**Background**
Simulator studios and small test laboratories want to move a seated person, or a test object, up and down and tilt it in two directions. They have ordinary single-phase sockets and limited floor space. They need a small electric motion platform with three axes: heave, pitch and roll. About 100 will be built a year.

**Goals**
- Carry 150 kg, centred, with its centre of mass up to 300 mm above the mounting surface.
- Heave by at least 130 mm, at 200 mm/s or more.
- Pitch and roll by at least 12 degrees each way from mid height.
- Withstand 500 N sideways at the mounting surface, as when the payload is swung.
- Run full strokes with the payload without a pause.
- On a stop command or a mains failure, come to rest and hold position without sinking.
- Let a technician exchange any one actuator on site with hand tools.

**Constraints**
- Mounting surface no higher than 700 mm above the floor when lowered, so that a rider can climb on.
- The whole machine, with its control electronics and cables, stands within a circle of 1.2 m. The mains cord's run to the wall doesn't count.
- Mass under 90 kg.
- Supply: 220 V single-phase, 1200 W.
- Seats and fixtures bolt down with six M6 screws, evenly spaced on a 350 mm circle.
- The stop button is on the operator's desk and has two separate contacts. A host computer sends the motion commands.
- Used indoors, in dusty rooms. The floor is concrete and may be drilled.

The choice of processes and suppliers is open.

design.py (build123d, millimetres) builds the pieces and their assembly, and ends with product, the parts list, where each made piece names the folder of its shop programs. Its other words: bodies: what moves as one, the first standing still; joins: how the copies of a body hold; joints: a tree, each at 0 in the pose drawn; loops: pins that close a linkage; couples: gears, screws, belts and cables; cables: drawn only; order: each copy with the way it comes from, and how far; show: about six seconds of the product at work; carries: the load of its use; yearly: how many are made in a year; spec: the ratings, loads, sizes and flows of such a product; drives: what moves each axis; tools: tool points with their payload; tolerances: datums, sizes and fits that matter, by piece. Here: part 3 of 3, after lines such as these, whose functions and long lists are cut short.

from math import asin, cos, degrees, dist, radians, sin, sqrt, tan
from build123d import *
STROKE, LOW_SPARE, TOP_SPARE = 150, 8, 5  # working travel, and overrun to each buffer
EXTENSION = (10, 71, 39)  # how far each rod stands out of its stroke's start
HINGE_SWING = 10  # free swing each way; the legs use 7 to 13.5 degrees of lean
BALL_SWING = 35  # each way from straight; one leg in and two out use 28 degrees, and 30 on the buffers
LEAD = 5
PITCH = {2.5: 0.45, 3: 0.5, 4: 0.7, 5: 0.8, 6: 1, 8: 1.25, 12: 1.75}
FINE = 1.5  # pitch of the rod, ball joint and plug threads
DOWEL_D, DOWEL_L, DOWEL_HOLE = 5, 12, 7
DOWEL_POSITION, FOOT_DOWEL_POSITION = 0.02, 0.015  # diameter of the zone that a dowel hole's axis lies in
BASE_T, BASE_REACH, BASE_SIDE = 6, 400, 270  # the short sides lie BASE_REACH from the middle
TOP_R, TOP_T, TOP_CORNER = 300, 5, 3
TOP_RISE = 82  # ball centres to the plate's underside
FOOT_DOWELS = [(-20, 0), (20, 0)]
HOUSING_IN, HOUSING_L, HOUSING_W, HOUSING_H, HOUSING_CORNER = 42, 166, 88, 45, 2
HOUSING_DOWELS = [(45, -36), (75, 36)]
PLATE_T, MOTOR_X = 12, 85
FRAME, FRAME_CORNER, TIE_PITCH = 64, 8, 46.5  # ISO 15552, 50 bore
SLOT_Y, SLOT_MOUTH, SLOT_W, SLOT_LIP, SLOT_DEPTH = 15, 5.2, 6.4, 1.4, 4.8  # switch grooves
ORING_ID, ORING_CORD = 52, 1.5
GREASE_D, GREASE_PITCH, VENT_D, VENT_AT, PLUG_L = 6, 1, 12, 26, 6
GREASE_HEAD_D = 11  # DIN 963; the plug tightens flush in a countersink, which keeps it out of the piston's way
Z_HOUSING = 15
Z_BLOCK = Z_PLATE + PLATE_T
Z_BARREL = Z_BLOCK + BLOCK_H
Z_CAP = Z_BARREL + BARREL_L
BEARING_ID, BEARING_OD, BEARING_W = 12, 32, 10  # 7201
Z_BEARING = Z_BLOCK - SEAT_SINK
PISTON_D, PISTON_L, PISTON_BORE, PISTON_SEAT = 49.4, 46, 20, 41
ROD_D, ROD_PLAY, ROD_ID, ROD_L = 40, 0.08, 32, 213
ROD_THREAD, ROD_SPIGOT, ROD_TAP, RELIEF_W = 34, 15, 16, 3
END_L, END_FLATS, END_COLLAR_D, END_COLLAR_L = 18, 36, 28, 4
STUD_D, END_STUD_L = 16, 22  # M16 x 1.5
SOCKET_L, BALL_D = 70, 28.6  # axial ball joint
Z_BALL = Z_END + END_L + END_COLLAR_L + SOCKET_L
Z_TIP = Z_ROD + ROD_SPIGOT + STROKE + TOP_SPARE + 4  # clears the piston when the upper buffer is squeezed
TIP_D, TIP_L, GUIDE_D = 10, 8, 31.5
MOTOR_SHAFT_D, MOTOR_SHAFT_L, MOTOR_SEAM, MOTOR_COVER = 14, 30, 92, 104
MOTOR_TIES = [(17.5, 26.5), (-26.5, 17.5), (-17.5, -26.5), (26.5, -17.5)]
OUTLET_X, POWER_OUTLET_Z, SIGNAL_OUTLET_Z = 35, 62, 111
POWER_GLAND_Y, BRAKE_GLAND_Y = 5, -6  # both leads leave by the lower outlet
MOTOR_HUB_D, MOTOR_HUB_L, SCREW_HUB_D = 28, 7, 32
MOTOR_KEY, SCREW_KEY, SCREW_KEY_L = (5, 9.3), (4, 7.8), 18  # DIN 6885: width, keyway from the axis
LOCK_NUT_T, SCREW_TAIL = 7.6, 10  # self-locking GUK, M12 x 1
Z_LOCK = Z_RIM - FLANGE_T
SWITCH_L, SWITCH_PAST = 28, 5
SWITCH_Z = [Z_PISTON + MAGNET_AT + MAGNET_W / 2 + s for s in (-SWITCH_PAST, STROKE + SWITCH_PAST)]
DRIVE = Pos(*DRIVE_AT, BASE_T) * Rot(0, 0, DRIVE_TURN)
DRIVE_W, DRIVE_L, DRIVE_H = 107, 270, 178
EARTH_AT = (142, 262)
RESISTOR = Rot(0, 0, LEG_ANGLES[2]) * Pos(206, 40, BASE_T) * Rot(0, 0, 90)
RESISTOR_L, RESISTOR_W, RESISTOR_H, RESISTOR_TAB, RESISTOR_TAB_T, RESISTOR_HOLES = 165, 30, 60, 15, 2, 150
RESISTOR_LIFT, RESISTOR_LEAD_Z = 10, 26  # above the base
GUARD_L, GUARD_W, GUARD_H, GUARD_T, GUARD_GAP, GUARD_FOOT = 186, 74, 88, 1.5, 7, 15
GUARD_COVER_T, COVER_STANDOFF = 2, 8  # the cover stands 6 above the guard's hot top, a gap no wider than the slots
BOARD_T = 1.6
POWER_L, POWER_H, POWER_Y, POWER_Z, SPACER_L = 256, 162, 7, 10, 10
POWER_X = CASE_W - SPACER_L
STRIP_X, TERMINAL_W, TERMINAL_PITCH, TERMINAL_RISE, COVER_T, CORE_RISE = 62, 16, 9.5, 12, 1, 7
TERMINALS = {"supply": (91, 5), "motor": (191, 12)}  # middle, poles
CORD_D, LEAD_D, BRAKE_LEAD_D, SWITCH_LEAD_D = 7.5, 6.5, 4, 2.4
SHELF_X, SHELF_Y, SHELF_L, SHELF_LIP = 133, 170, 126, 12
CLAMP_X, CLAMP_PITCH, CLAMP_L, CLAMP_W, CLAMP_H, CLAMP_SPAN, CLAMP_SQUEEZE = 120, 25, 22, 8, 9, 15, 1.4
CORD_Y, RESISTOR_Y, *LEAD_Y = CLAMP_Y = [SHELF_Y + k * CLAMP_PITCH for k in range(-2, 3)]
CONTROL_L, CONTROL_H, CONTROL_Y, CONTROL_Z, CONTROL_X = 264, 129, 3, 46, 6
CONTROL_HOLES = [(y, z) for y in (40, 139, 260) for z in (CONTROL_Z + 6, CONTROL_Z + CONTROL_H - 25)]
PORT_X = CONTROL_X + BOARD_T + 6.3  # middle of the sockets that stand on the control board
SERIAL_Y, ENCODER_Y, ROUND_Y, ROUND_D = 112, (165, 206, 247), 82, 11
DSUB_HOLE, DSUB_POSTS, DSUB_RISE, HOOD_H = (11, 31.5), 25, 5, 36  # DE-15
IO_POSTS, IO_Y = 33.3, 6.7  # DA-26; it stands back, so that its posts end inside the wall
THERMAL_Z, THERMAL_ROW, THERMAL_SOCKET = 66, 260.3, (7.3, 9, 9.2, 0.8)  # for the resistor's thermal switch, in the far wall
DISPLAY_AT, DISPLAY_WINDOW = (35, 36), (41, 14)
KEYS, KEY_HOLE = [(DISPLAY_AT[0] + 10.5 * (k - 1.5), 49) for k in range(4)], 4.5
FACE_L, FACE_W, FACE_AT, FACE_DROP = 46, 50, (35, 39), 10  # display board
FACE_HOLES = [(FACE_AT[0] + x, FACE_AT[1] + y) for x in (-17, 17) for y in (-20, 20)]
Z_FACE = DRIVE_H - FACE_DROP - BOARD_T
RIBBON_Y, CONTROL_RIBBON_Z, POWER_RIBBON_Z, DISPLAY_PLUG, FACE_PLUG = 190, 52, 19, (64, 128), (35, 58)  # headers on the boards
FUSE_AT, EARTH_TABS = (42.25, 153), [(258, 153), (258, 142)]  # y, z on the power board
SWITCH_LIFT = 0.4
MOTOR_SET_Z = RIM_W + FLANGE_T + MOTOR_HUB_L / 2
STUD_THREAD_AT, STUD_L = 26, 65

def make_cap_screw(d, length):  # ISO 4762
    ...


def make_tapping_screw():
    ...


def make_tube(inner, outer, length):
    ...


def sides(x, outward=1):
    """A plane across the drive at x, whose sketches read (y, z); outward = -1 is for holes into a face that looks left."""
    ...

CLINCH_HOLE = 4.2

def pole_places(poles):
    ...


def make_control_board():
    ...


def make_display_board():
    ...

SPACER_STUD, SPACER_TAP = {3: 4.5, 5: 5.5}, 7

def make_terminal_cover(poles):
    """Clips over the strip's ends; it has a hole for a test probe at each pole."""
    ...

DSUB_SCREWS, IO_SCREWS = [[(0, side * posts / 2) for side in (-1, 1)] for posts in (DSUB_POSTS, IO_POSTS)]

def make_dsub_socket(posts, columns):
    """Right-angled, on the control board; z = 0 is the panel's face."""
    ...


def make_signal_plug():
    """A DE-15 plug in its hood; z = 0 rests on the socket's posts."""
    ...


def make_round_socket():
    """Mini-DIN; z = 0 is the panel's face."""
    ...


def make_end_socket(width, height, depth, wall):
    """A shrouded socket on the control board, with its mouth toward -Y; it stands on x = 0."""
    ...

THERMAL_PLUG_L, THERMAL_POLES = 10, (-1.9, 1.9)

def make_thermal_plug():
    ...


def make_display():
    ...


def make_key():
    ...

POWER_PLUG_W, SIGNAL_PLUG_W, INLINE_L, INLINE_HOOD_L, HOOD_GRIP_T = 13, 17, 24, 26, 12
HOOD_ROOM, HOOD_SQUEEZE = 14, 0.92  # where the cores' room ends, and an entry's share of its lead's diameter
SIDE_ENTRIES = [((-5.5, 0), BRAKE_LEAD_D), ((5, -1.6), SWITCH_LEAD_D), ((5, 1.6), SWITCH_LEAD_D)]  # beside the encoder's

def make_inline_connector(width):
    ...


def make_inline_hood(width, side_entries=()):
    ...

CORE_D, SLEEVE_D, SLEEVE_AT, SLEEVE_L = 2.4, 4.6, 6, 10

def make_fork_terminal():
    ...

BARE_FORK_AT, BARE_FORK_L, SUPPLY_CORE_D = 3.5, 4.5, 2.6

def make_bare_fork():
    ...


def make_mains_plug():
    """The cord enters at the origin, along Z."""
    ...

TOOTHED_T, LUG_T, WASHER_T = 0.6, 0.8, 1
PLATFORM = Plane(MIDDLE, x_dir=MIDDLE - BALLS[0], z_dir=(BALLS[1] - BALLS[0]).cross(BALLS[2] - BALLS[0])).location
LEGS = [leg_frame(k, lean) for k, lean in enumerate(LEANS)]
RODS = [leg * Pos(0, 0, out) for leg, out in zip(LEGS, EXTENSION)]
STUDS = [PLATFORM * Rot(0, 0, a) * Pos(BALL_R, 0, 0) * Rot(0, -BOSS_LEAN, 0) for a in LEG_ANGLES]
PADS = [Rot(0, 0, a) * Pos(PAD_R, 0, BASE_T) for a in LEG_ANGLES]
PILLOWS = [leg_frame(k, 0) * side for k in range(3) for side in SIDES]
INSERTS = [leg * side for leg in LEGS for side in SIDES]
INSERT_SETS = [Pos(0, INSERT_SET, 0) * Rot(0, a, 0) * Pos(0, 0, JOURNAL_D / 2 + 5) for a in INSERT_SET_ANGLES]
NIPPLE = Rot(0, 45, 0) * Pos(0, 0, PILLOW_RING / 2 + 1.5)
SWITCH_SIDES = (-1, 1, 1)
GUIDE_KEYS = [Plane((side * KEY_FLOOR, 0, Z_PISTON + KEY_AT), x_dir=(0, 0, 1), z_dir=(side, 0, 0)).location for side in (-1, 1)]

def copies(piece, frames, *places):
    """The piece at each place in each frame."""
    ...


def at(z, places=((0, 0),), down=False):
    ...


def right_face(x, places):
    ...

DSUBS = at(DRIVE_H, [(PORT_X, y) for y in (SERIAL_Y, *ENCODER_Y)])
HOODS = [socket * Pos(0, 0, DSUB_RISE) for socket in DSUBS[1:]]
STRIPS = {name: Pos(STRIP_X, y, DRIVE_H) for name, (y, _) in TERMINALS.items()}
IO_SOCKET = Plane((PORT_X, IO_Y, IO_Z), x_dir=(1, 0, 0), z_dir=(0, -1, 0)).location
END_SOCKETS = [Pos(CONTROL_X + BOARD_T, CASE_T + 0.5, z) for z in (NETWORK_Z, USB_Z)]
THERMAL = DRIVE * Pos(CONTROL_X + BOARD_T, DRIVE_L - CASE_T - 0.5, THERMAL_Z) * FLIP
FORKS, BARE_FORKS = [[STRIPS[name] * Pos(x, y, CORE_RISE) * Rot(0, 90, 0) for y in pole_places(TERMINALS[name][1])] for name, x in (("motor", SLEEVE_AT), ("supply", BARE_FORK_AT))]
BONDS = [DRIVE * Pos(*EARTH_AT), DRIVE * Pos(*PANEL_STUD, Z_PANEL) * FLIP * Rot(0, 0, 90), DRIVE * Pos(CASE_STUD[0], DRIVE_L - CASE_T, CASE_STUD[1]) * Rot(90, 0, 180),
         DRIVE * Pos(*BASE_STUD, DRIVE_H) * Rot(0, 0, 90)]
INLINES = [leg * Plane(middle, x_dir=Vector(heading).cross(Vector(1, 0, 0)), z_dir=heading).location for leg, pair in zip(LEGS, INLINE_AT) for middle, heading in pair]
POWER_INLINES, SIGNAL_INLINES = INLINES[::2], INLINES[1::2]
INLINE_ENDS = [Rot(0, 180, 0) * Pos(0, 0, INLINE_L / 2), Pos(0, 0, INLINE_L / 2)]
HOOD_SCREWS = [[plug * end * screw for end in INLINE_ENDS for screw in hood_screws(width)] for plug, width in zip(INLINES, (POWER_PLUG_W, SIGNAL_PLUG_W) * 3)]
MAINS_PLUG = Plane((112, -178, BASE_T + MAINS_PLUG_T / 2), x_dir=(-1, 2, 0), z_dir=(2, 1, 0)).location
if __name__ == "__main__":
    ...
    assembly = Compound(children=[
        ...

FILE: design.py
        DRIVE * STRIPS["supply"] * make_terminal_cover(TERMINALS["supply"][1]),  # Supply cover-1
        DRIVE * STRIPS["motor"] * make_terminal_cover(TERMINALS["motor"][1]),  # Motor cover-1
        *copies(make_fork_terminal(), [DRIVE], *FORKS),  # Fork terminal
        *copies(make_bare_fork(), [DRIVE], *BARE_FORKS),  # Bare fork terminal
        DRIVE * sides(CONTROL_X).location * make_control_board(),  # Control board-1
        *copies(make_tube(3, CLINCH_HOLE, CONTROL_X), [DRIVE], *right_face(0, CONTROL_HOLES)),  # Control standoff
        *copies(make_dsub_socket(DSUB_POSTS, 5), [DRIVE], *DSUBS),  # D-sub socket
        *copies(make_signal_plug(), [DRIVE], *HOODS),  # Signal plug
        *copies(make_cap_screw(3, 18), [DRIVE * hood for hood in HOODS], *at(14, DSUB_SCREWS)),  # Plug screw
        DRIVE * Pos(PORT_X, ROUND_Y, DRIVE_H) * make_round_socket(),  # Service socket-1
        DRIVE * IO_SOCKET * make_dsub_socket(IO_POSTS, 9),  # Control socket-1
        DRIVE * END_SOCKETS[0] * make_end_socket(13, 15.4, 18, 1.6),  # Host socket-1
        DRIVE * END_SOCKETS[1] * make_end_socket(4, 7.8, 9, 0.4),  # USB socket-1
        THERMAL * make_end_socket(*THERMAL_SOCKET),  # Thermal socket-1
        THERMAL * make_thermal_plug(),  # Thermal plug-1
        DRIVE * Pos(0, 0, Z_FACE) * make_display_board(),  # Display board-1
        *copies(make_tube(3, CLINCH_HOLE, FACE_DROP), [DRIVE], *at(DRIVE_H, FACE_HOLES, down=True)),  # Display standoff
        DRIVE * Pos(*DISPLAY_AT, Z_FACE + BOARD_T) * make_display(),  # Display-1
        *copies(make_key(), [DRIVE], *at(Z_FACE + BOARD_T, KEYS)),  # Key switch
        *copies(make_inline_connector(SIGNAL_PLUG_W), SIGNAL_INLINES),  # Inline connector
        *copies(make_inline_hood(SIGNAL_PLUG_W, SIDE_ENTRIES), SIGNAL_INLINES, INLINE_ENDS[0]),  # Inline lead hood
        *copies(make_inline_hood(SIGNAL_PLUG_W), SIGNAL_INLINES, INLINE_ENDS[1]),  # Inline hood
        *copies(make_inline_connector(POWER_PLUG_W), POWER_INLINES),  # Inline power connector
        *copies(make_inline_hood(POWER_PLUG_W), POWER_INLINES, *INLINE_ENDS),  # Inline power hood
        *copies(make_tapping_screw(), [place for plug in HOOD_SCREWS for place in plug]),  # Hood screw
        MAINS_PLUG * make_mains_plug(),  # Mains plug-1
    ])


# ================================================================ the product
def made(name, material, finish, **more):
    return {name: {"folder": name.lower().replace(" ", "_"), "material": material, "finish": finish, **more}}


def bought(name, sold_as, finish=None, material=None, grams=None, **more):
    given = {"bought": sold_as, "finish": finish, "material": material, "grams": grams, **more}
    return {name: {key: value for key, value in given.items() if value is not None}}


def thread(male, d, pitch, start, end):
    return {"male": male, "d": d, "pitch": pitch, "from": list(start), "to": list(end)}


def along_z(male, d, pitch, start, end, places=((0, 0),)):
    return [thread(male, d, pitch, (x, y, start), (x, y, end)) for x, y in places]


def spacer_threads(d, length):
    return along_z(True, d, PITCH[d], 0, -SPACER_STUD[d]) + along_z(False, d, PITCH[d], length, length - SPACER_TAP)


def point(frame, *xyz):
    return [round(v, 4) for v in (frame * Pos(*xyz)).position]


def way(frame, *xyz):
    return [round(v, 7) for v in ((frame * Pos(*xyz)).position - frame.position).normalized()]


def of(k, name, count=1):
    """The names of the copies of a piece that belong to leg k."""
    return [f"{name}-{k * count + n + 1}" for n in range(count)]


def named(name, first, last):
    return [f"{name}-{n}" for n in range(first, last + 1)]


def all_of(k, *names):
    return [copy for name in names for copy in (of(k, name) if isinstance(name, str) else of(k, *name))]


def put(names, frame=None, direction=None, travel=None):
    return {"put": names} if frame is None else {"put": names, "from": way(frame, *direction), "travel": travel}


UP, DOWN, LEFT, RIGHT, WORLD = (0, 0, 1), (0, 0, -1), (-1, 0, 0), (1, 0, 0), Location()
STEEL, ALUMINIUM = "mild steel S235", "aluminium 6061-T6"
BLACK, ANODISED, SILVER = "#1d1e20 paint", "#1d1e20", "aluminium"
SERVO = "AC servo motor 60 mm 220 V 400 W 2.8 A 1.27 Nm 3000 rpm with absolute encoder and 24 V brake"
BALL_SCREW = "ball screw SFU1605 with machined ends"
BALL_JOINT = f"forged steel axial ball joint M16x1.5 with boot, {BALL_SWING} degrees each way"
PILLOW = "pillow block bearing UCP204"
SUPPLY_STRIP, MOTOR_STRIP = [f"barrier terminal strip {poles} poles 9.5 mm 300 V 20 A with cover" for _, poles in TERMINALS.values()]
THRUST = "sealed angular contact ball bearing 7201-B-2RS 12x32x10, matched for pairs"

PIECES = {
    **made("Base plate", STEEL, "#202123 paint"),
    **made("Pad", STEEL, "#202123 paint"),
    **made("Top plate", STEEL, "#5e5d5b paint"),
    **made("Stud boss", STEEL, "#5e5d5b paint"),
    **made("Pivot shaft", "steel C45", "steel"),
    **made("Foot block", "steel C45", "blackened steel"),
    **made("Belt housing", ALUMINIUM, ANODISED),
    **made("Motor plate", ALUMINIUM, ANODISED),
    **made("Bearing block", ALUMINIUM, SILVER),
    **made("Retainer", ALUMINIUM, SILVER),
    **made("Barrel", "aluminium 6063-T6", SILVER),
    **made("Front cap", ALUMINIUM, ANODISED),
    **made("Rod bush", "phosphor bronze", "bronze"),
    **made("Lower buffer", "TPU", "#c98a2b plastic"),
    **made("Upper buffer", "TPU", "#c98a2b plastic"),
    **made("Tip guide", "acetal (POM)", "white plastic"),
    **made("Guide key", "acetal (POM)", "white plastic"),
    **made("Piston", ALUMINIUM, SILVER, threads=along_z(True, ROD_THREAD, FINE, PISTON_L + RELIEF_W, PISTON_L + ROD_SPIGOT)),
    **made("Rod", "alloy steel 42CrMo4", "chrome", threads=along_z(False, ROD_THREAD, FINE, 0, ROD_TAP) + along_z(False, ROD_THREAD, FINE, ROD_L, ROD_L - ROD_TAP)),
    **made("Rod end", "stainless steel 303", "stainless steel", threads=along_z(True, ROD_THREAD, FINE, -RELIEF_W, -ROD_SPIGOT)
           + along_z(True, STUD_D, FINE, END_L + END_COLLAR_L + RELIEF_W, END_L + END_COLLAR_L + END_STUD_L)),
    **made("Doubler", STEEL, "#5e5d5b paint"),
    **made("Thrust collar", "alloy steel 42CrMo4", "steel"),
    **bought("Motor pulley", "timing pulley HTD 24-5M-15 with one flange, bore 14 with keyway and set screw", SILVER, "aluminium", 52,
             threads=[thread(False, 4, PITCH[4], (MOTOR_HUB_D / 2, 0, MOTOR_SET_Z), (MOTOR_KEY[1], 0, MOTOR_SET_Z))]),
    **bought("Screw pulley", "timing pulley HTD 24-5M-15 with one flange, bore 12 with keyway", SILVER, "aluminium", 51),
    **bought("Pillow block", PILLOW, "#27302e paint", "cast iron", 580, threads=[thread(False, 6, 1, point(NIPPLE, 0, 0, 0), point(NIPPLE, 0, 0, -7))]),
    **bought("Insert ring", PILLOW, "steel", "bearing steel 100Cr6", 75, threads=[thread(False, 6, 1, point(s, 0, 0, -0.5), point(s, 0, 0, -5)) for s in INSERT_SETS]),
    **bought("Grease nipple", "grease nipple DIN 71412 M6", "zinc steel", "steel", 4, threads=along_z(True, 6, 1, 0, -5)),
    **bought("Pillow washer", "ISO7089 M12", "zinc steel"),
    **bought("Pillow screw", "ISO4762 M12x30", "blackened steel"),
    **bought("Insert set screw", "ISO4026 M6x5", "blackened steel"),
    **bought("Foot screw", "ISO4762 M6x25", "blackened steel"),
    **bought("Foot dowel", "ISO2338 5x12"),
    **bought("Housing dowel", "ISO2338 5x12"),
    **bought("Housing screw", "ISO4762 M5x50", "blackened steel"),
    **bought("Barrel screw", "ISO4762 M6x35", "blackened steel"),
    **bought("Cap screw", "ISO4762 M6x20", "blackened steel"),
    **bought("Retainer screw", "ISO10642 M4x12"),
    **bought("Motor screw", "ISO4762 M5x18", "zinc steel"),
    **bought("Motor nut", "ISO4032 M5"),
    **bought("Motor tie screw", "ISO4762 M3x6", "zinc steel"),
    **bought("Pulley set screw", "ISO4026 M4x5"),
    **bought("Switch screw", "ISO4026 M3x4", "zinc steel"),
    **bought("Nut screw", "ISO4762 M5x20"),
    **bought("Tip screw", "ISO7380 M6x12"),
    **bought("Tip washer", "wide washer ISO 7093 M6", "zinc steel", "steel", 3),
    **bought("Stud nut", "ISO4035 M16x1.5", "zinc steel"),
    **bought("Pulley key", "parallel key DIN 6885 A 4x4x18", "steel", "steel C45", 2.2),
    **bought("Lock nut", "self-locking round nut GUK M12x1", "zinc steel", "steel", 11, threads=along_z(False, BEARING_ID, 1, 0, LOCK_NUT_T)),
    **bought("Bearing outer ring", THRUST, "steel", "bearing steel 100Cr6", 26),
    **bought("Bearing inner ring", THRUST, "steel", "bearing steel 100Cr6", 11),
    **bought("Dust seal", "shaft seal 18x26x4 NBR", "black rubber", "rubber NBR", 2),
    **bought("Wiper", "snap-in rod wiper seal 40x46x4 polyurethane", "black rubber", "TPU", 3),
    **bought("O-ring", f"ORING {ORING_ID}x{ORING_CORD}", "black rubber", "rubber NBR"),
    **bought("Vent plug", "breather plug M12x1.5", "#e3c21c plastic", "HDPE", 2, threads=along_z(True, VENT_D, FINE, 0, -PLUG_L)),
    **bought("Grease plug", "countersunk screw DIN 963 M6x6", "blackened steel", "steel", 1.7, threads=along_z(True, GREASE_D, GREASE_PITCH, (GREASE_D - GREASE_HEAD_D) / 2, -PLUG_L)),
    **bought("Limit switch", "magnetic cylinder switch 24 V normally closed for T-slot", "black plastic", "PA6", 3, threads=along_z(False, 3, 0.5, SLOT_DEPTH, SWITCH_LIFT, [(SWITCH_L / 2 - 4, 0)])),
    **bought("Wear strip", "PTFE guide band 15x1.5", "#6b5a45 plastic", "PTFE", 9, flexible=True),
    **bought("Magnet band", "bonded magnet band 6x3", "dark grey rubber", "rubber NBR", 9),
    **bought("Belt", "timing belt HTD 290-5M-15", "black rubber", "rubber CR", 17),

    **bought("Ball screw", BALL_SCREW, "steel", "steel", 430, threads=along_z(True, BEARING_ID, 1, Z_LOCK + 1, Z_LOCK - SCREW_TAIL) + along_z(False, 6, 1, Z_TIP + TIP_L - 0.2, Z_TIP + TIP_L - 13.2)),
    **bought("Ball nut", BALL_SCREW, "steel", "steel", 210),
    **bought("Motor body", SERVO, BLACK, "aluminium", 1150, threads=along_z(False, 3, 0.5, MOTOR_COVER, MOTOR_COVER - 8, MOTOR_TIES)),
    **bought("Motor flange", SERVO, SILVER, "aluminium", 85),
    **bought("Motor rotor", SERVO, "steel", "steel", 440),
    **bought("Ball socket", BALL_JOINT, "zinc steel", "steel", 390, threads=along_z(False, STUD_D, FINE, -SOCKET_L, 27 - SOCKET_L)),
    **bought("Ball stud", BALL_JOINT, "blackened steel", "steel", 185, threads=along_z(True, STUD_D, FINE, STUD_THREAD_AT, STUD_L)),
    **bought("Boot", BALL_JOINT, "black rubber", "rubber CR", 10),
    **made("Drive back plate", "aluminium 5052-H32", "#6c7072 paint"),
    **made("Drive case", "steel DC01", "#55595a paint"),
    **made("Drive panel", "steel DC01", "#7b8487 paint"),
    **made("Heat sink", "aluminium 6063-T6", ANODISED),
    **made("Power board", "FR4", "green plastic"),
    **made("Control board", "FR4", "green plastic"),
    **made("Display board", "FR4", "green plastic"),
    **made("Resistor guard", "steel DC01", "#202123 paint"),
    **made("Guard cover", "steel DC01", "#202123 paint"),
    **bought("Cover screw", "ISO7380 M3x5", "zinc steel"),
    **bought("Back screw", "ISO10642 M3x8", "zinc steel"),
    **bought("Panel screw", "ISO7380 M3x8", "zinc steel"),
    **bought("Side screw", "ISO7380 M3x5", "zinc steel"),
    **bought("Board screw", "ISO7380 M3x6", "zinc steel"),
    **bought("Resistor screw", "ISO7380 M5x8", "zinc steel"),
    **bought("Module screw", "ISO7380 M3x10", "zinc steel"),
    **bought("Plug screw", "ISO4762 M3x18", "blackened steel"),
    **bought("Drive screw", "ISO7380 M5x8", "zinc steel"),
    **bought("Earth screw", "ISO7380 M5x8", "zinc steel"),
    **bought("Earth washer", "ISO7089 M5", "zinc steel"),
    **bought("Earth stud", "STUD M5x10"),
    **bought("Earth nut", "ISO4032 M5", "zinc steel"),
    **bought("Grommet", "silicone grommet 7.5 for an 11 mm hole", "black rubber", "silicone", 0.7),
    **bought("Clinch nut", "CLINCH M3"),
    **bought("Control standoff", f"STANDOFF M3x{CONTROL_X}"),
    **bought("Display standoff", f"STANDOFF M3x{FACE_DROP}"),
    **bought("Cover standoff", f"STANDOFF M3x{COVER_STANDOFF}"),
    **bought("Spacer", "hexagon spacer M3x10 male-female", "brass", "brass", 2, threads=spacer_threads(3, SPACER_L)),
    **bought("Resistor spacer", "hexagon spacer M5x10 male-female A2", "stainless steel", "stainless steel 303", 4, threads=spacer_threads(5, RESISTOR_LIFT)),
    **bought("Cord clamp", "two-screw saddle cable clamp for 7.5 mm cord", "black plastic", "PA6-GF30 V0", 1.5),
    **bought("Cable clamp", "two-screw saddle cable clamp for 6.5 mm cable", "black plastic", "PA6-GF30 V0", 1.5),
    **bought("Clip screw", "ISO7380 M3x12", "zinc steel"),
    **bought("Toothed washer", "toothed lock washer DIN 6797 A 5.3", "zinc steel", "spring steel", 0.2),
    **bought("Earth lug", "ring terminal M5 for 1.5 mm2 earth wire", "tin", "copper", 1),
    **bought("Inverter module", "three-phase IGBT module STGIPS10C60-H 600 V 10 A with overcurrent shutdown", "black plastic", "bakelite", 13),
    **bought("Braking resistor", "upright aluminium-housed braking resistor 50 ohm 200 W with thermal switch 220 C and silicone leads", SILVER, "aluminium", 480),
    **bought("Supply terminal", SUPPLY_STRIP, "#38393a plastic", "PBT-GF30 V0", 23),
    **bought("Motor terminal", MOTOR_STRIP, "#38393a plastic", "PBT-GF30 V0", 54),
    **bought("Supply cover", SUPPLY_STRIP, "clear", "PC V0", 1),
    **bought("Motor cover", MOTOR_STRIP, "clear", "PC V0", 2),
    **bought("Bare fork terminal", "uninsulated fork terminal for 1.5 mm2", "tin", "copper", 0.2),
    **bought("Fork terminal", "insulated fork terminal for 0.75 mm2", "#b5342b plastic", "PVC", 0.6),
    **bought("D-sub socket", "D-sub socket DE-15 right-angled", "steel", "PBT-GF30", 10, threads=along_z(False, 3, 0.5, DSUB_RISE, DSUB_RISE - 6, DSUB_SCREWS)),
    **bought("Signal plug", "D-sub plug DE-15 with hood", "black plastic", "ABS", 18),
    **bought("Service socket", "mini-DIN socket 6 poles right-angled", "black plastic", "PBT-GF30", 4),
    **bought("Control socket", "D-sub socket DA-26 right-angled", "steel", "PBT-GF30", 13, threads=along_z(False, 3, 0.5, DSUB_RISE, DSUB_RISE - 6, IO_SCREWS)),
    **bought("Host socket", "RJ45 socket right-angled", "black plastic", "PBT-GF30", 3),
    **bought("USB socket", "mini USB socket", "steel", "steel", 1),
    **bought("Thermal socket", "terminal block header 2 poles 3.81 mm 160 V 8 A right-angled", "green plastic", "PBT-GF30 V0", 0.6),
    **bought("Thermal plug", "terminal block plug 2 poles 3.81 mm 160 V 8 A", "green plastic", "PA6 V0", 1.5),
    **bought("Display", "seven-segment LED display 4 digits 3.3 V", "#7d756c plastic", "PC", 6),
    **bought("Key switch", "tactile switch 6x6x12 12 V 50 mA", "black plastic", "PA6", 0.4),
    **bought("Inline connector", "keyed inline connector pair 9 poles 4.2 mm 600 V 9 A", "#e9e4d6 plastic", "PA6 V0", 10),
    **bought("Inline hood", "strain relief hood for 9-pole inline connector", "black plastic", "PA6 V0", 7),
    **bought("Inline lead hood", "strain relief hood for 9-pole inline connector with insert for leads of 6.5, 4 and twice 2.4 mm", "black plastic", "PA6 V0", 7),
    **bought("Inline power connector", "keyed inline connector pair 4 poles 4.2 mm 600 V 9 A", "#e9e4d6 plastic", "PA6 V0", 6),
    **bought("Inline power hood", "strain relief hood for 4-pole inline connector", "black plastic", "PA6 V0", 5),
    **bought("Hood screw", "TAPPING 2.2x9.5", "zinc steel"),
    **bought("Mains plug", "earthed mains plug 250 V 16 A", "#d8d5cc plastic", "PVC", 35),
}

BODIES = {"base": ["Base plate-1"], "platform": ["Top plate-1", *[c for k in range(3) for c in all_of(k, "Doubler", "Stud boss", "Stud nut", "Ball stud")]]}
JOINS, JOINTS, LOOPS, COUPLES, DRIVES, LEG_STEPS = [], [], [], [], [], []
for k, (leg, rod, out) in enumerate(zip(LEGS, RODS, EXTENSION)):
    n = k + 1
    BODIES[f"cylinder {n}"] = all_of(
        k, "Barrel", ("Insert ring", 2), ("Insert set screw", 4), "Pivot shaft", "Foot block", ("Foot screw", 4), ("Foot dowel", 2),
        "Belt housing", ("Housing screw", 6), ("Housing dowel", 2), "Motor plate", ("Barrel screw", 4), "Bearing block", ("Bearing outer ring", 2), "Retainer",
        ("Retainer screw", 4), "Dust seal", ("O-ring", 2), "Vent plug", "Grease plug", ("Limit switch", 2), ("Switch screw", 2), "Front cap", ("Cap screw", 4),
        "Rod bush", "Wiper", "Motor body", "Motor flange", ("Motor tie screw", 4), ("Motor screw", 4), ("Motor nut", 4), "Belt")
    BODIES[f"rod {n}"] = all_of(k, "Rod", "Ball nut", ("Nut screw", 6), "Lower buffer", "Piston", "Wear strip", "Magnet band", ("Guide key", 2), "Upper buffer", "Rod end", "Ball socket", "Boot")
    BODIES[f"screw {n}"] = all_of(k, "Ball screw", ("Bearing inner ring", 2), ("Thrust collar", 2), "Screw pulley", "Pulley key", "Lock nut", "Tip guide", "Tip washer", "Tip screw")
    BODIES[f"rotor {n}"] = all_of(k, "Motor rotor", "Motor pulley", "Pulley set screw")

    # The pads are stitch welded, the doublers and bosses fillet welded all round in one jig, by MIG.
    JOINS += [[f"Pad-{n}", "Base plate-1", "weld"], [f"Doubler-{n}", "Top plate-1", "weld"], [f"Stud boss-{n}", "Top plate-1", "weld"], [f"Stud boss-{n}", f"Doubler-{n}", "weld"]]
    # The buffers' and keys' fits hold them for assembly; in use the screw, the rod and the barrel keep them in.
    JOINS += [[f"{a}-{n}", f"{b}-{n}", "press"] for a, b in (
        ("Rod bush", "Front cap"), ("Pivot shaft", "Foot block"), ("Upper buffer", "Rod"), ("Dust seal", "Retainer"))]
    JOINS += [[f"Lower buffer-{n}", screw, "press"] for screw in of(k, "Nut screw", 6)]
    JOINS += [[c, f"{b}-{n}", "press"] for a, b in (("Guide key", "Piston"), ("Foot dowel", "Foot block"), ("Housing dowel", "Belt housing")) for c in of(k, a, 2)]

    axis = way(leg, *UP)
    JOINTS += [
        {"name": f"hinge {n}", "type": "hinge", "on": "base", "moves": f"cylinder {n}", "at": point(leg, 0, 0, 0), "axis": way(leg, 0, -1, 0), "range": [-HINGE_SWING, HINGE_SWING]},
        {"name": f"leg {n}", "type": "slide", "on": f"cylinder {n}", "moves": f"rod {n}", "at": point(leg, 0, 0, Z_CAP), "axis": axis, "range": [-out, STROKE - out]},
        {"name": f"screw {n}", "type": "hinge", "on": f"cylinder {n}", "moves": f"screw {n}", "at": point(leg, 0, 0, Z_BEARING + BEARING_W), "axis": axis},
        {"name": f"motor {n}", "type": "hinge", "on": f"cylinder {n}", "moves": f"rotor {n}", "at": point(leg, MOTOR_X, 0, Z_BLOCK), "axis": axis}]
    if k == 0:
        x, y, _ = way(leg.inverse() * STUDS[k], *UP)
        swing = {name: [round(side * BALL_SWING - degrees(asin(off)), 1) for side in (-1, 1)] for name, off in (("tilt", -y), ("lean", x))}
        JOINTS.append({"name": "ball 1", "type": "ball", "on": "rod 1", "moves": "platform", "at": point(rod, 0, 0, Z_BALL), "axis": axis, "range": swing})
    else:
        LOOPS.append({"between": [f"rod {n}", "platform"], "type": "ball", "at": point(rod, 0, 0, Z_BALL), "axis": axis})
    COUPLES += [
        {"follows": f"screw {n}", "drive": f"leg {n}", "ratio": -360 / LEAD, "between": [f"Ball screw-{n}", f"Ball nut-{n}"], "unit": True},
        {"follows": f"motor {n}", "drive": f"screw {n}", "between": [f"Motor pulley-{n}", f"Screw pulley-{n}"], "belt": f"Belt-{n}"}]
    # 1.27 N m (3.8 at peak) x 2 pi / 5 mm x 0.85; 3000 rpm x 5 mm.
    DRIVES.append({"joint": f"leg {n}", "by": [f"Motor body-{n}", f"Motor rotor-{n}"], "rated": 1350, "peak": 4050, "speed": 250, "brake": True})

    def step(name, direction=None, travel=None, count=1):
        return put(of(k, name, count), leg if direction else None, direction, travel)

    def group(name, direction, travel):
        return put([f"@{name} {n}"], leg, direction, travel)

    collars = of(k, "Thrust collar", 2)
    LEG_STEPS += [
        {"group": f"retainer {n}", "steps": [step("Retainer"), step("Dust seal", DOWN, 15)]},
        {"group": f"thrust block {n}", "steps": [
            step("Bearing block"), {"put": of(k, "O-ring", 2)[:1], "in_place": "opened"},
            *[put(list(pair), leg, UP, 35) for pair in zip(of(k, "Bearing outer ring", 2), of(k, "Bearing inner ring", 2))],
            group("retainer", UP, 20), step("Retainer screw", UP, 20, 4)]},
        {"group": f"cap {n}", "steps": [
            step("Front cap"), step("Rod bush", DOWN, 50), {"put": of(k, "Wiper"), "in_place": "opened"}, {"put": of(k, "O-ring", 2)[1:], "in_place": "opened"}]},
        {"group": f"motor {n}", "steps": [
            put(all_of(k, "Motor body", "Motor flange", "Motor rotor")), step("Motor tie screw", UP, 45, 4), step("Motor pulley", DOWN, 35), step("Pulley set screw", (1, 0, 0), 15)]},
        {"group": f"housing {n}", "steps": [step("Belt housing"), step("Housing dowel", UP, 15, 2)]},
        {"group": f"foot {n}", "steps": [step("Foot block"), step("Pivot shaft", (0, -1, 0), 140), step("Foot dowel", UP, 15, 2)]},
        {"group": f"rod {n}", "steps": [step("Rod"), step("Upper buffer", DOWN, 15)]},
        {"group": f"leg {n}", "steps": [
            put(all_of(k, "Ball screw", "Ball nut")), step("Piston", UP, 260), step("Nut screw", DOWN, 25, 6), step("Lower buffer", DOWN, 180),
            {"put": of(k, "Wear strip"), "in_place": "wound"}, {"put": of(k, "Magnet band"), "in_place": "wound"},
            *[put([key], place, UP, 12) for key, place in zip(of(k, "Guide key", 2), [rod * p for p in GUIDE_KEYS])],
            step("Tip guide", UP, 20), step("Tip washer", UP, 10), step("Tip screw", UP, 20), group("rod", UP, 200), step("Rod end", UP, 25),
            put(collars[:1], leg, DOWN, 75), group("thrust block", DOWN, 85), put(collars[1:], leg, DOWN, 45), step("Barrel", UP, 440), step("Motor plate", DOWN, 50), step("Barrel screw", DOWN, 45, 4),
            step("Limit switch", UP, 230, 2), step("Switch screw", (0, SWITCH_SIDES[k], 0), 10, 2), step("Vent plug", (0, -1, 0), 12), step("Grease plug", (0, 1, 0), 12),
            group("cap", UP, 190), step("Cap screw", UP, 30, 4),
            step("Motor nut", DOWN, 12, 4), group("motor", UP, 45), step("Motor screw", UP, 160, 4),
            step("Pulley key", (1, 0, 0), 8), step("Screw pulley", DOWN, 45), step("Lock nut", DOWN, 15), {"put": of(k, "Belt"), "in_place": "wound"},
            group("housing", DOWN, 40), step("Housing screw", DOWN, 60, 6), group("foot", DOWN, 15), step("Foot screw", DOWN, 50, 4),
            *[s for j in (2 * k, 2 * k + 1) for s in (
                put([f"Pillow block-{j + 1}", f"Insert ring-{j + 1}"], INSERTS[j], (0, 1, 0), 50), put([f"Grease nipple-{j + 1}"], PILLOWS[j] * NIPPLE, UP, 10),
                *[put([f"Insert set screw-{2 * j + i + 1}"], INSERTS[j] * place, UP, 10) for i, place in enumerate(INSERT_SETS)])]]},
        {"group": f"ball joint {n}", "steps": [put(all_of(k, "Ball socket", "Ball stud", "Boot")), put(of(k, "Stud nut"), STUDS[k], UP, 35)]}]

def bond(n, *last):
    return [put([name], BONDS[n - 1], UP, 20) for name in (f"Toothed washer-{n}", f"Earth lug-{n}", f"Earth washer-{n}", *last)]


# Each leg is bolted to its pad, and the plate comes last: its sockets are spun on to the rods in turn, while the other rods are drawn in.
# For a new belt or motor the plate is propped, that leg comes off by its socket and four M12 screws, and its housing is opened on the bench.
ORDER = [
    put(["Base plate-1"]), put([f"Pad-{n}" for n in (1, 2, 3)], WORLD, UP, 20),
    *LEG_STEPS,
    *[put([f"@leg {n}"], WORLD, UP, 60) for n in (1, 2, 3)],
    *[{"put": of(j, name, 2), "path": [[0, 0, 45], [150 * v for v in way(PADS[j // 2], 0, j % 2 - 0.5, 0)]]} for name in ("Pillow washer", "Pillow screw") for j in range(6)],
    {"group": "platform", "steps": [
        put(["Top plate-1"]), put(named("Doubler", 1, 3), PLATFORM, DOWN, 20), *[put([f"Stud boss-{k + 1}"], STUDS[k], DOWN, 20) for k in range(3)],
        *[put([f"@ball joint {k + 1}"], STUDS[k], DOWN, 30) for k in range(3)]]},
    {"group": "power board", "steps": [
        put(["Power board-1"]), put(named("Inverter module", 1, 3), DRIVE, RIGHT, 15), put(["Supply terminal-1", "Motor terminal-1"], DRIVE, LEFT, 25)]},
    {"group": "power stage", "steps": [
        put(["Heat sink-1"]), put(named("Spacer", 1, 6), DRIVE, LEFT, 10),
        put(["@power board"], DRIVE, LEFT, 30), put(named("Module screw", 1, 6), DRIVE, LEFT, 30), put(named("Board screw", 1, 6), DRIVE, LEFT, 20)]},
    {"group": "control board", "steps": [
        put(["Control board-1"]), put([*named("D-sub socket", 1, 4), "Service socket-1", "Control socket-1", "Host socket-1", "USB socket-1", "Thermal socket-1"], DRIVE, RIGHT, 20)]},
    {"group": "case", "steps": [
        put(["Drive case-1"]), put(named("Clinch nut", 1, 3), DRIVE, UP, 190), put(named("Control standoff", 1, 6), DRIVE, LEFT, 10),
        put(["Earth stud-2"], BONDS[2], DOWN, 15), *bond(3, "Earth nut-2"),
        {"put": ["@control board"], "path": [way(DRIVE, *RIGHT), [0, 0, 140]]}, put(named("Board screw", 7, 12), DRIVE, RIGHT, 80)]},
    {"group": "display board", "steps": [put(["Display board-1"]), put(["Display-1", *named("Key switch", 1, 4)], DRIVE, UP, 15)]},
    {"group": "panel", "steps": [
        put(["Drive panel-1"]), put(named("Clinch nut", 4, 6), DRIVE, RIGHT, 10), put(named("Clinch nut", 7, 16), DRIVE, DOWN, 20), put(["Earth stud-3"], BONDS[3], DOWN, 15),
        put(named("Display standoff", 1, 4), DRIVE, UP, 15), put(["Earth stud-1"], BONDS[1], DOWN, 15), *bond(2, "Earth nut-1"),
        put(["@display board"], DRIVE, DOWN, 25), put(named("Board screw", 13, 16), DRIVE, DOWN, 15)]},
    {"group": "drive", "steps": [
        put(["Drive back plate-1"]), put(["@power stage"], DRIVE, UP, 20), put(["@case"], DRIVE, LEFT, 80), put(named("Back screw", 1, 5), DRIVE, DOWN, 15),
        put(["@panel"], DRIVE, UP, 40), put(named("Panel screw", 1, 3), DRIVE, UP, 25), put(named("Side screw", 1, 3), DRIVE, LEFT, 10)]},
    put(["@drive"], WORLD, UP, 40), put(named("Drive screw", 1, 2), WORLD, UP, 220), *bond(1, "Earth screw-1"), *bond(4, "Earth nut-3"),
    put(named("Resistor spacer", 1, 2), WORLD, UP, 20), put(["Braking resistor-1"], WORLD, UP, 220),
    put(named("Toothed washer", 5, 6), WORLD, UP, 20), put(named("Resistor screw", 1, 2), WORLD, UP, 20),
    put(["Thermal plug-1"], DRIVE, (0, 1, 0), 8),
    {"group": "guard cover", "steps": [put(["Guard cover-1"]), put(named("Cover standoff", 1, 4), WORLD, UP, 15)]},
    {"group": "guard", "steps": [put(["Resistor guard-1"]), put(["@guard cover"], WORLD, UP, 15), put(named("Cover screw", 1, 4), WORLD, DOWN, 100)]},
    put(["@guard"], WORLD, UP, 220), {"put": named("Grommet", 1, 2), "in_place": "opened"},
    put(named("Toothed washer", 7, 10), WORLD, UP, 20), put(named("Resistor screw", 3, 6), WORLD, UP, 20),
    put(named("Fork terminal", 1, 12) + named("Bare fork terminal", 1, 5), DRIVE, RIGHT, 15), put(["Supply cover-1", "Motor cover-1"], WORLD, UP, 15),
    put(named("Cord clamp", 1, 2) + named("Cable clamp", 1, 3), WORLD, UP, 20), put(named("Clip screw", 1, 10), WORLD, UP, 20),
    put(named("Signal plug", 1, 3), WORLD, UP, 20), put(named("Plug screw", 1, 6), WORLD, UP, 50), put(["Mains plug-1"], WORLD, UP, 220),
    {**put(["@platform"], LEGS[0], UP, 30), "aside": {name: [-25 * v for v in way(LEGS[k], *UP)] for k in (1, 2) for name in BODIES[f"rod {k + 1}"] if not name.startswith(("Ball socket", "Boot"))}},
]

# Supply rails
#   220 V AC, 9.7 A rms (24 A for a second at most): one cord of 1.5 mm2, whose plug is the isolator, to the supply terminal (live, neutral, earth); slow fuse F1
#     of 16 A, varistor, mains filter, stop relay K1, charging resistor with its bypass relay K2, and rectifier on the power board. Fuse F2 feeds the 24 V module.
#   310 V DC, 4 A (12 A at peak): rectifier and six capacitors to the three inverter modules and the brake chopper; a bleeder takes it under 60 V in six minutes.
#   24 V DC, 1.15 A of 1.25: both stop loops (three brakes, two relay coils of 17 mA, the gate supply), and the logic, which makes 5 V and 3.3 V from it.
#     The gate supply and the logic each have a store of 3300 uF behind a diode, good for 0.2 s or more.
#   15 V DC, 0.09 A of 0.66: regulated isolated converter from the second stop loop, to the gates of the inverter modules and the chopper, and to 5 V for the isolators.
#   Earth, one conductor to a terminal: the cord to the supply terminal; from there to each motor's frame, by a spacer to the heat sink, and by a wire each to panel
#     and case; from a stud of its own on the panel to the base. The back plate is bonded by its five screws in bare countersinks, and the resistor and its guard
#     by their toothed washers. The supply has a residual current breaker.
# Loads
#   Motor n: inverter module n, motor terminal (U, V, W, earth), power cable n of 4 x 0.75 mm2 (2.8 A, 8.4 A at peak), 4-pole inline plug, power lead.
#     At 18 A in its shunt a module shuts all three down by itself. Their 30 W go into the heat sink, and a thermistor trips the drive when that is hot. There is no fan.
#   Encoder n (5 V, RS-485, a UART of its own), brake n (24 V, 0.3 A) and the two limit switches of leg n: control board, D-sub socket, signal cable n,
#     9-pole inline plug, and four leads. The switches share the ninth pole for their feed. A zener clamp lets each brake close in about 20 ms.
#   Braking resistor: chopper on the power board, last two poles of the supply terminal. Its thermal switch plugs into the far wall, and feeds the coils of K1 and K2.
#   Stop button: on the operator's desk, with two contacts, whose loops enter by the control socket. The first feeds the relays, brakes and limit switches.
#     The second feeds the gate supply, whose store runs out after 0.2 to 0.4 s: the motors then lose their torque whatever the controller does.
#     Until then the controller, which reads both loops ahead of the store, ramps the legs to rest (32 ms and 4 mm for the low leg at full speed) and holds them
#     while the brakes close. It does the same when the mains fails. It starts 2 s after the loops close, and not if they disagree or a relay has stayed shut.
def cable(d, finish, *runs):
    """runs: (body, frame, points); a point is x, y, z, and then its heading where that is fixed."""
    return {"d": d, "finish": finish, "through": [[body, point(frame, *p[:3]), *([way(frame, *p[3:])] if p[3:] else [])] for body, frame, points in runs for p in points]}


def coil(x, y, radius, first, last):
    """Spare length standing on the base, wound about X in steps of 45 degrees; step 0 is at the top, heading -Y."""
    return [(x - (k - first), y - radius * sin(radians(45 * k)), BASE_T + 5 + radius * (1 + cos(radians(45 * k)))) for k in range(first, last + 1)]


def pole(strip, k):
    return TERMINALS[strip][0] + pole_places(TERMINALS[strip][1])[k]


def clamped(d, y, beyond=SHELF_X - CLAMP_X):
    """The way of a sheath in over the shelf and through its clamp, to where its cores part."""
    return [(x, y, DRIVE_H + d / 2) for x in (SHELF_X, CLAMP_X, CLAMP_X - beyond)]


def forked(strip, k):
    """The end of a core, through its fork terminal."""
    mouth = {"motor": SLEEVE_AT + SLEEVE_L, "supply": BARE_FORK_AT + BARE_FORK_L}[strip]
    return heading(LEFT, [(x, pole(strip, k), CORE_Z) for x in (STRIP_X + mouth, CORE_X)])


def side_entry(k, n):
    """A thin lead of leg k runs beside the encoder's, and into entry n of the hood."""
    body, hood, place = f"cylinder {k + 1}", SIGNAL_INLINES[k] * INLINE_ENDS[0], SIDE_ENTRIES[n][0]
    shift = Pos((hood * Pos(*place)).position - hood.position)
    return (body, shift * LEGS[k], [p for p in LEADS[k][1] if p[2] < Z_BLOCK]), (body, hood, heading(DOWN, [(*place, z) for z in (INLINE_HOOD_L, HOOD_ROOM)]))


def heading(direction, points):
    return [(*p, *direction) for p in points]


BLACK_CABLE, PALE_CABLE = "black rubber", "#d3d0c7 plastic"
PLUG_END = INLINE_L / 2 + INLINE_HOOD_L
THROUGH_PLUG = [(0, 0, z, *UP) for z in (-PLUG_END, 0, PLUG_END)]
OUTLET = MOTOR_X + OUTLET_X
HOOD_TOP = DRIVE_H + DSUB_RISE + HOOD_H + 6
CORE_X, CORE_Z = STRIP_X + 3.5, DRIVE_H + CORE_RISE
ROUND_MOTOR = [(OUTLET, POWER_GLAND_Y, Z_BLOCK + POWER_OUTLET_Z, 0.1, 0.3, -1), (120, 24, 109), (96, 39, 101), (64, 38, 104), (44, 12, 108), (46, -21, 104), (72, -40, 96), (108, -41, 94)]
BRAKE_LOOP = [(OUTLET, BRAKE_GLAND_Y, Z_BLOCK + POWER_OUTLET_Z, *DOWN), (123, 2, 108), (121, 24, 92), (98, 42, 86), (66, 41, 87), (43, 16, 91), (44, -19, 91), (68, -43, 86), (104, -44, 85)]
BRAKE_TAILS = [[(128, -24, 100), (134, 4, 92)], [(128, -54, 80)], [(128, -24, 100), (134, 4, 92), (142, 15, 68)]]
SIGNAL_START = [(OUTLET, 0, Z_BLOCK + SIGNAL_OUTLET_Z, 0.45, 0.1, -1), (134, 4, 150)]
HANGING_LEADS = [*ROUND_MOTOR, (136, -22, 90)], [*SIGNAL_START, (143, 14, 90)]
LEADS = [(HANGING_LEADS[0], [*SIGNAL_START, (144, 22, 66), (165, 44, 10)]),
         ([*ROUND_MOTOR, (131, -48, 74), (134, -52, 36), (133, -42, 8)], [*SIGNAL_START, (141, -14, 118), (143, -40, 92), (146, -50, 56)]), HANGING_LEADS]
OVER_DRIVE = [(-400, 114, 24), (-340, 106, 32), (-288, 108, 42), (-233, 112, 47), (-168, 100, 70), (-111, 70, 135), (-56, 35, 210), (1, 20, 272), (46, 20, 304), (90, 16, 338),
              (128, -6, 336), (154, -30, 292), (164, -46, 228)]
BEHIND_DRIVE = [(198, 84, 24), (180, 106, 82), (148, 123, 146), (100, 140, 168), (50, 157, 166), (12, 160, 122), (-20, 146, 66), (-46, 112, 48)]  # 60 over the resistor's guard
POWER_RUNS = [
    [(-462, 62, 20), *OVER_DRIVE, (178, -58, 168), *coil(208, -32, 66, 1, 14), (190, 22, 140), (168, 4, 180)],
    [(312, -378, 42), (346, -305, 62), (360, -232, 82), (342, -168, 98), (298, -148, 106), (262, -135, 80), *coil(252, -40, 68, 3, 14), (226, 34, 150), (180, 28, 184)],
    [(272, 350, 30), (272, 280, 34), (262, 200, 26), (246, 120, 42), (196, 62, 104), *coil(170, -20, 62, 0, 14), (172, 56, 124), (176, 54, 168)]]
SIGNAL_RUNS = [
    [(-397, 34, 28), (-409, 68, 24), (-412, 100, 24), *[(x - 2, y + 4, z + 7) for x, y, z in OVER_DRIVE], (168, -54, 176), *coil(190, -24, 70, 1, 14), (166, 40, 160), (128, 32, 226)],
    [(312, -396, 58), (345, -320, 76), (366, -238, 92), (348, -162, 108), (300, -138, 118), (252, -128, 92), *coil(234, -34, 64, 3, 12), (214, 44, 17), *BEHIND_DRIVE, (-56, 64, 112)],
    [(226, 394, 10), (256, 366, 14), (280, 300, 28), (276, 210, 16), (272, 120, 30), (272, 56, 92), *coil(272, -28, 60, 0, 12), (246, 56, 18), *[(x + 3, y + 8, z) for x, y, z in BEHIND_DRIVE], (-38, 84, 126)]]
SIGNAL_ARCS = [[(76, 172, 250), (42, 167, 254)], [(-53, 160, 186), (-42, 166, 238), (-14, 186, 260)], [(-53, 186, 192), (-44, 208, 244), (-14, 230, 266)]]
CORES, EARTH_CORE = ("#b5342b plastic", "#d9b92c plastic", "#2d5f9e plastic"), "green and yellow plastic"
CABLES = []
for k, leg in enumerate(LEGS):
    body, side = f"cylinder {k + 1}", SWITCH_SIDES[k]
    power, signal = INLINES[2 * k:2 * k + 2]
    BODIES[body] += all_of(k, "Inline connector", "Inline lead hood", "Inline hood", "Inline power connector", ("Inline power hood", 2), ("Hood screw", 8))
    entry = heading(LEFT, clamped(LEAD_D, LEAD_Y[k]))
    sheath = (body, leg, LEADS[k][0]), (body, power, THROUGH_PLUG), ("base", WORLD, POWER_RUNS[k]), ("base", DRIVE, entry)
    CABLES += [
        cable(LEAD_D, BLACK_CABLE, *sheath),
        cable(CORE_D, EARTH_CORE, *sheath, ("base", DRIVE, forked("motor", 4 * k + 3))),  # from the motor's frame
        cable(LEAD_D, BLACK_CABLE, (body, leg, LEADS[k][1]), (body, signal, THROUGH_PLUG), ("base", WORLD, SIGNAL_RUNS[k]), ("base", DRIVE, [*SIGNAL_ARCS[k], (PORT_X, ENCODER_Y[k], HOOD_TOP, *DOWN)])),
        *[cable(CORE_D, colour, (body, power, THROUGH_PLUG[1:]), *sheath[2:], ("base", DRIVE, forked("motor", 4 * k + n))) for n, colour in enumerate(CORES)],
        cable(BRAKE_LEAD_D, BLACK_CABLE, (body, leg, BRAKE_LOOP + BRAKE_TAILS[k]), *side_entry(k, 0))]
    for n, (x, z) in enumerate(zip((SLOT_Y, -SLOT_Y), SWITCH_Z)):
        y, lane = side * (FRAME / 2 - SLOT_DEPTH / 2), side * (36 + 3 * n)
        down_barrel = [(x, y, z - SWITCH_L / 2, *DOWN), (x, y, Z_BARREL + 36, *DOWN), (x, lane, Z_BARREL + 8, *DOWN)]
        along_plate = [(x + 22, lane, Z_BLOCK + 3, *RIGHT), (116, lane, Z_BLOCK + 3, *RIGHT), (134, lane - side * 10, Z_BLOCK - 2)]
        CABLES.append(cable(SWITCH_LEAD_D, BLACK_CABLE, (body, leg, down_barrel + along_plate), *side_entry(k, n + 1)))
    for j, plug, hoods in ((2 * k, f"Inline power connector-{k + 1}", of(k, "Inline power hood", 2)), (2 * k + 1, f"Inline connector-{k + 1}", all_of(k, "Inline lead hood", "Inline hood"))):
        JOINS += [[hood, plug, "press"] for hood in hoods]
        ORDER += [{"group": f"inline plug {j + 1}", "steps": [
            put([plug]), *[put([hood], INLINES[j] * end, UP, 12) for hood, end in zip(hoods, INLINE_ENDS)], put(of(j, "Hood screw", 4), HOOD_SCREWS[j][0], UP, 15)]}]
    ORDER += [put([f"@inline plug {j + 1}"], leg, RIGHT, 60) for j in (2 * k, 2 * k + 1)]

CORD_RUN = [(148, -40, 186), (188, -34, 181), (236, -30, 168), (280, -30, 166), (308, -58, 186), (322, -102, 174), (316, -132, 134), (284, -150, 92), (231, -158, 66), (171, -156, 50),
            (112, -132, 44), (82, -114, 68), (78, -95, 121), (96, -68, 156), (124, -28, 144), (136, 0, 100), (128, -26, 68), (105, -72, 62), (74, -122, 60), (60, -158, 48), (78, -186, 28)]
RESISTOR_RUN = [(156, -17, 183), (192, -14, 170), (226, -2, 160), (272, 6, 138), (300, 22, 162), (294, 44, 202), (258, 60, 214), (222, 64, 186), (204, 76, 128), (202, 104, 68), (184, 131, 36)]
RESISTOR_ENDS = [heading((side, 0, 0), [(side * x, 0, RESISTOR_LEAD_Z) for x in (RESISTOR_L / 2 - RESISTOR_TAB, GUARD_L / 2 + 4)]) for side in (-1, 1)]
MAINS_CORD = ("base", MAINS_PLUG, [(0, 0, 0, *DOWN)]), ("base", WORLD, CORD_RUN[::-1]), ("base", DRIVE, [*heading(LEFT, clamped(CORD_D, CORD_Y, CLAMP_W / 2)), (97, CORD_Y - 6, CORE_Z - 2, -1, -0.7, 0)])
RESISTOR_LEAD = ("base", RESISTOR, RESISTOR_ENDS[0]), ("base", WORLD, RESISTOR_RUN[::-1]), ("base", DRIVE, heading(LEFT, clamped(CORD_D, RESISTOR_Y)))
EARTH_SLACK = [(87, CORD_Y - 8, CORE_Z + 5), (85, CORD_Y - 11, CORE_Z + 16), (94, CORD_Y - 19, CORE_Z + 19), (97, CORD_Y - 27, CORE_Z + 9), (88, CORD_Y - 29, CORE_Z + 1)]  # it is the last to let go
SUPPLY_CORES = [("#8a5a48 plastic", MAINS_CORD, [(90, 98, CORE_Z), (83, 81, CORE_Z)]), (CORES[2], MAINS_CORD, [(88, 101, CORE_Z + 2), (80, 87, CORE_Z + 2)]), (EARTH_CORE, MAINS_CORD, EARTH_SLACK),
                ("white plastic", RESISTOR_LEAD, [(96, 138, CORE_Z - 1), (86, 112, CORE_Z)]), ("#e3dcb8 plastic", RESISTOR_LEAD, [(94, 139, CORE_Z), (83, 118, CORE_Z + 1)])]
CABLES += [cable(CORD_D, PALE_CABLE, *sheath) for sheath in (MAINS_CORD, RESISTOR_LEAD)]
CABLES += [cable(SUPPLY_CORE_D, colour, *sheath, ("base", DRIVE, run + forked("supply", n))) for n, (colour, sheath, run) in enumerate(SUPPLY_CORES)]

BOARD_LEFT, BOARD_RIGHT = POWER_X - BOARD_T, CONTROL_X + BOARD_T
LUG_END = [(0, -15, TOOTHED_T + 2, 0, -1, 0)]
THERMAL_LEAD = ("base", RESISTOR, [*RESISTOR_ENDS[1], (111, 6, 24), (114, 28, 16), (96, 52, 14), (62, 58, 32)]), ("base", THERMAL, [(-20, -14, 8), (-2, -THERMAL_PLUG_L - 4.5, 0, *RIGHT)])  # the thermal switch's, at 24 V
CABLES += [
    cable(2.6, EARTH_CORE, ("base", BONDS[0], LUG_END), ("base", DRIVE, [(EARTH_AT[0], 226, 30), (EARTH_AT[0] - 4, 240, 110), (132, 256, 164)]), ("base", BONDS[3], [(*LUG_END[0][:3], 0, 1, 0)])),
    cable(2.6, EARTH_CORE, ("base", BONDS[1], LUG_END), ("base", DRIVE, [(54, 262, 164), (44, 263, 138), (28, 261, 140), (34, 258, 154), (BOARD_LEFT, *EARTH_TABS[0], *RIGHT)])),
    cable(2.6, EARTH_CORE, ("base", BONDS[2], LUG_END), ("base", DRIVE, [(24, 258, 126), (38, 256, 138), (BOARD_LEFT, *EARTH_TABS[1], *RIGHT)])),
    *[cable(1, "grey plastic", ("base", DRIVE, [(BOARD_LEFT, y, POWER_RIBBON_Z, *LEFT), (46, y, 26), (42, y, 44), (32, y, 42), (30, y, 14), (20, y, 14), (22, y, 44), (BOARD_RIGHT, y, CONTROL_RIBBON_Z, *LEFT)]))
      for y in (RIBBON_Y - 24, RIBBON_Y + 24)],
    *[cable(1, "grey plastic", ("base", DRIVE, [(FACE_PLUG[0] + s, FACE_PLUG[1], Z_FACE, *DOWN), (28 + s, FACE_PLUG[1] + s / 2, 138), (26 + s, DISPLAY_PLUG[0] + s, 108), (18, DISPLAY_PLUG[0] + s, 110),
                                               (BOARD_RIGHT, DISPLAY_PLUG[0] + s, DISPLAY_PLUG[1], *LEFT)]))
      for s in (-5, 5)],
    cable(BRAKE_LEAD_D, PALE_CABLE, *THERMAL_LEAD),
    *[cable(1.6, "white plastic", *THERMAL_LEAD, ("base", THERMAL, [(THERMAL_SOCKET[0] / 2, -THERMAL_PLUG_L, z, 0, 1, 0)])) for z in THERMAL_POLES]]

JOINS += [["Mains plug-1", "Base plate-1", "rests"], ["Thermal plug-1", "Thermal socket-1", "press"]]
JOINS += [[c, "Guard cover-1", "press"] for c in named("Cover standoff", 1, 4)]
JOINS += [[f"{strip} cover-1", f"{strip} terminal-1", "snap"] for strip in ("Supply", "Motor")]
JOINS += [[c, "Drive case-1", "press"] for c in named("Clinch nut", 1, 3) + named("Control standoff", 1, 6) + ["Earth stud-2"]]
JOINS += [[c, "Drive panel-1", "press"] for c in named("Clinch nut", 4, 16) + named("Display standoff", 1, 4) + ["Earth stud-1", "Earth stud-3"]]
JOINS += [[c, "Power board-1", "solder"] for c in (*named("Inverter module", 1, 3), "Supply terminal-1", "Motor terminal-1")]
JOINS += [[c, "Control board-1", "solder"] for c in (*named("D-sub socket", 1, 4), "Service socket-1", "Control socket-1", "Host socket-1", "USB socket-1", "Thermal socket-1")]
JOINS += [[c, "Display board-1", "solder"] for c in ("Display-1", *named("Key switch", 1, 4))]


def dowelled(places, z, zone=DOWEL_POSITION):
    return [{"at": [x, y, z], "d": DOWEL_D, "size": "H7", "position": zone} for x, y in places]


TOLERANCES = {
    "Foot block": {"features": dowelled(FOOT_DOWELS, Z_HOUSING - DOWEL_HOLE / 2, FOOT_DOWEL_POSITION)},
    "Belt housing": {"features": dowelled(FOOT_DOWELS, DOWEL_HOLE / 2) + dowelled(HOUSING_DOWELS, HOUSING_H - DOWEL_HOLE / 2)},
    "Motor plate": {"features": dowelled(HOUSING_DOWELS, DOWEL_HOLE / 2)},
}


def pose(*outs):
    """A move to these extensions of the three rods."""
    return {f"leg {k + 1}": out - EXTENSION[k] for k, out in enumerate(outs)}


product = {
    "name": "Three-axis electric motion platform",
    "yearly": 100,
    "pieces": PIECES,
    "bodies": BODIES,
    "joins": JOINS,
    "joints": JOINTS,
    "loops": LOOPS,
    "couples": COUPLES,
    "drives": DRIVES,
    # The payload's centre lies up to 300 above the plate. The controller keeps the tilt within about 16 degrees in every direction:
    # the rods then differ by up to 100 in pitch and 115 in roll, with 1090 N on the low leg.
    # The base is anchored to the floor, through the three holes beside its pads, before it carries a rider.
    "tools": [{"on": "Top plate-1", "at": point(PLATFORM, 0, 0, TOP_RISE + TOP_T), "payload_kg": 150}],
    "carries": [{"on": ["Top plate-1"], "newtons": 1500}],
    "cables": CABLES,
    "order": ORDER,
    "tolerances": TOLERANCES,
    "show": [{"move": pose(0, 0, 0), "seconds": 0.7}, {"move": pose(150, 150, 150), "seconds": 1.2}, {"move": pose(10, 110, 110), "seconds": 1.1},
             {"move": pose(140, 40, 40), "seconds": 1.1}, {"move": pose(75, 20, 130), "seconds": 0.8}, {"move": pose(75, 130, 20), "seconds": 0.9},
             {"move": pose(*EXTENSION), "seconds": 0.7}],
    "spec": {"grams": 80000, "volts": 220, "watts": 1200, "hot": {"Braking resistor-1": 200}, "loads": [{"on": "Top plate-1", "newtons": 500, "way": [0, 1, 0]}]},
}
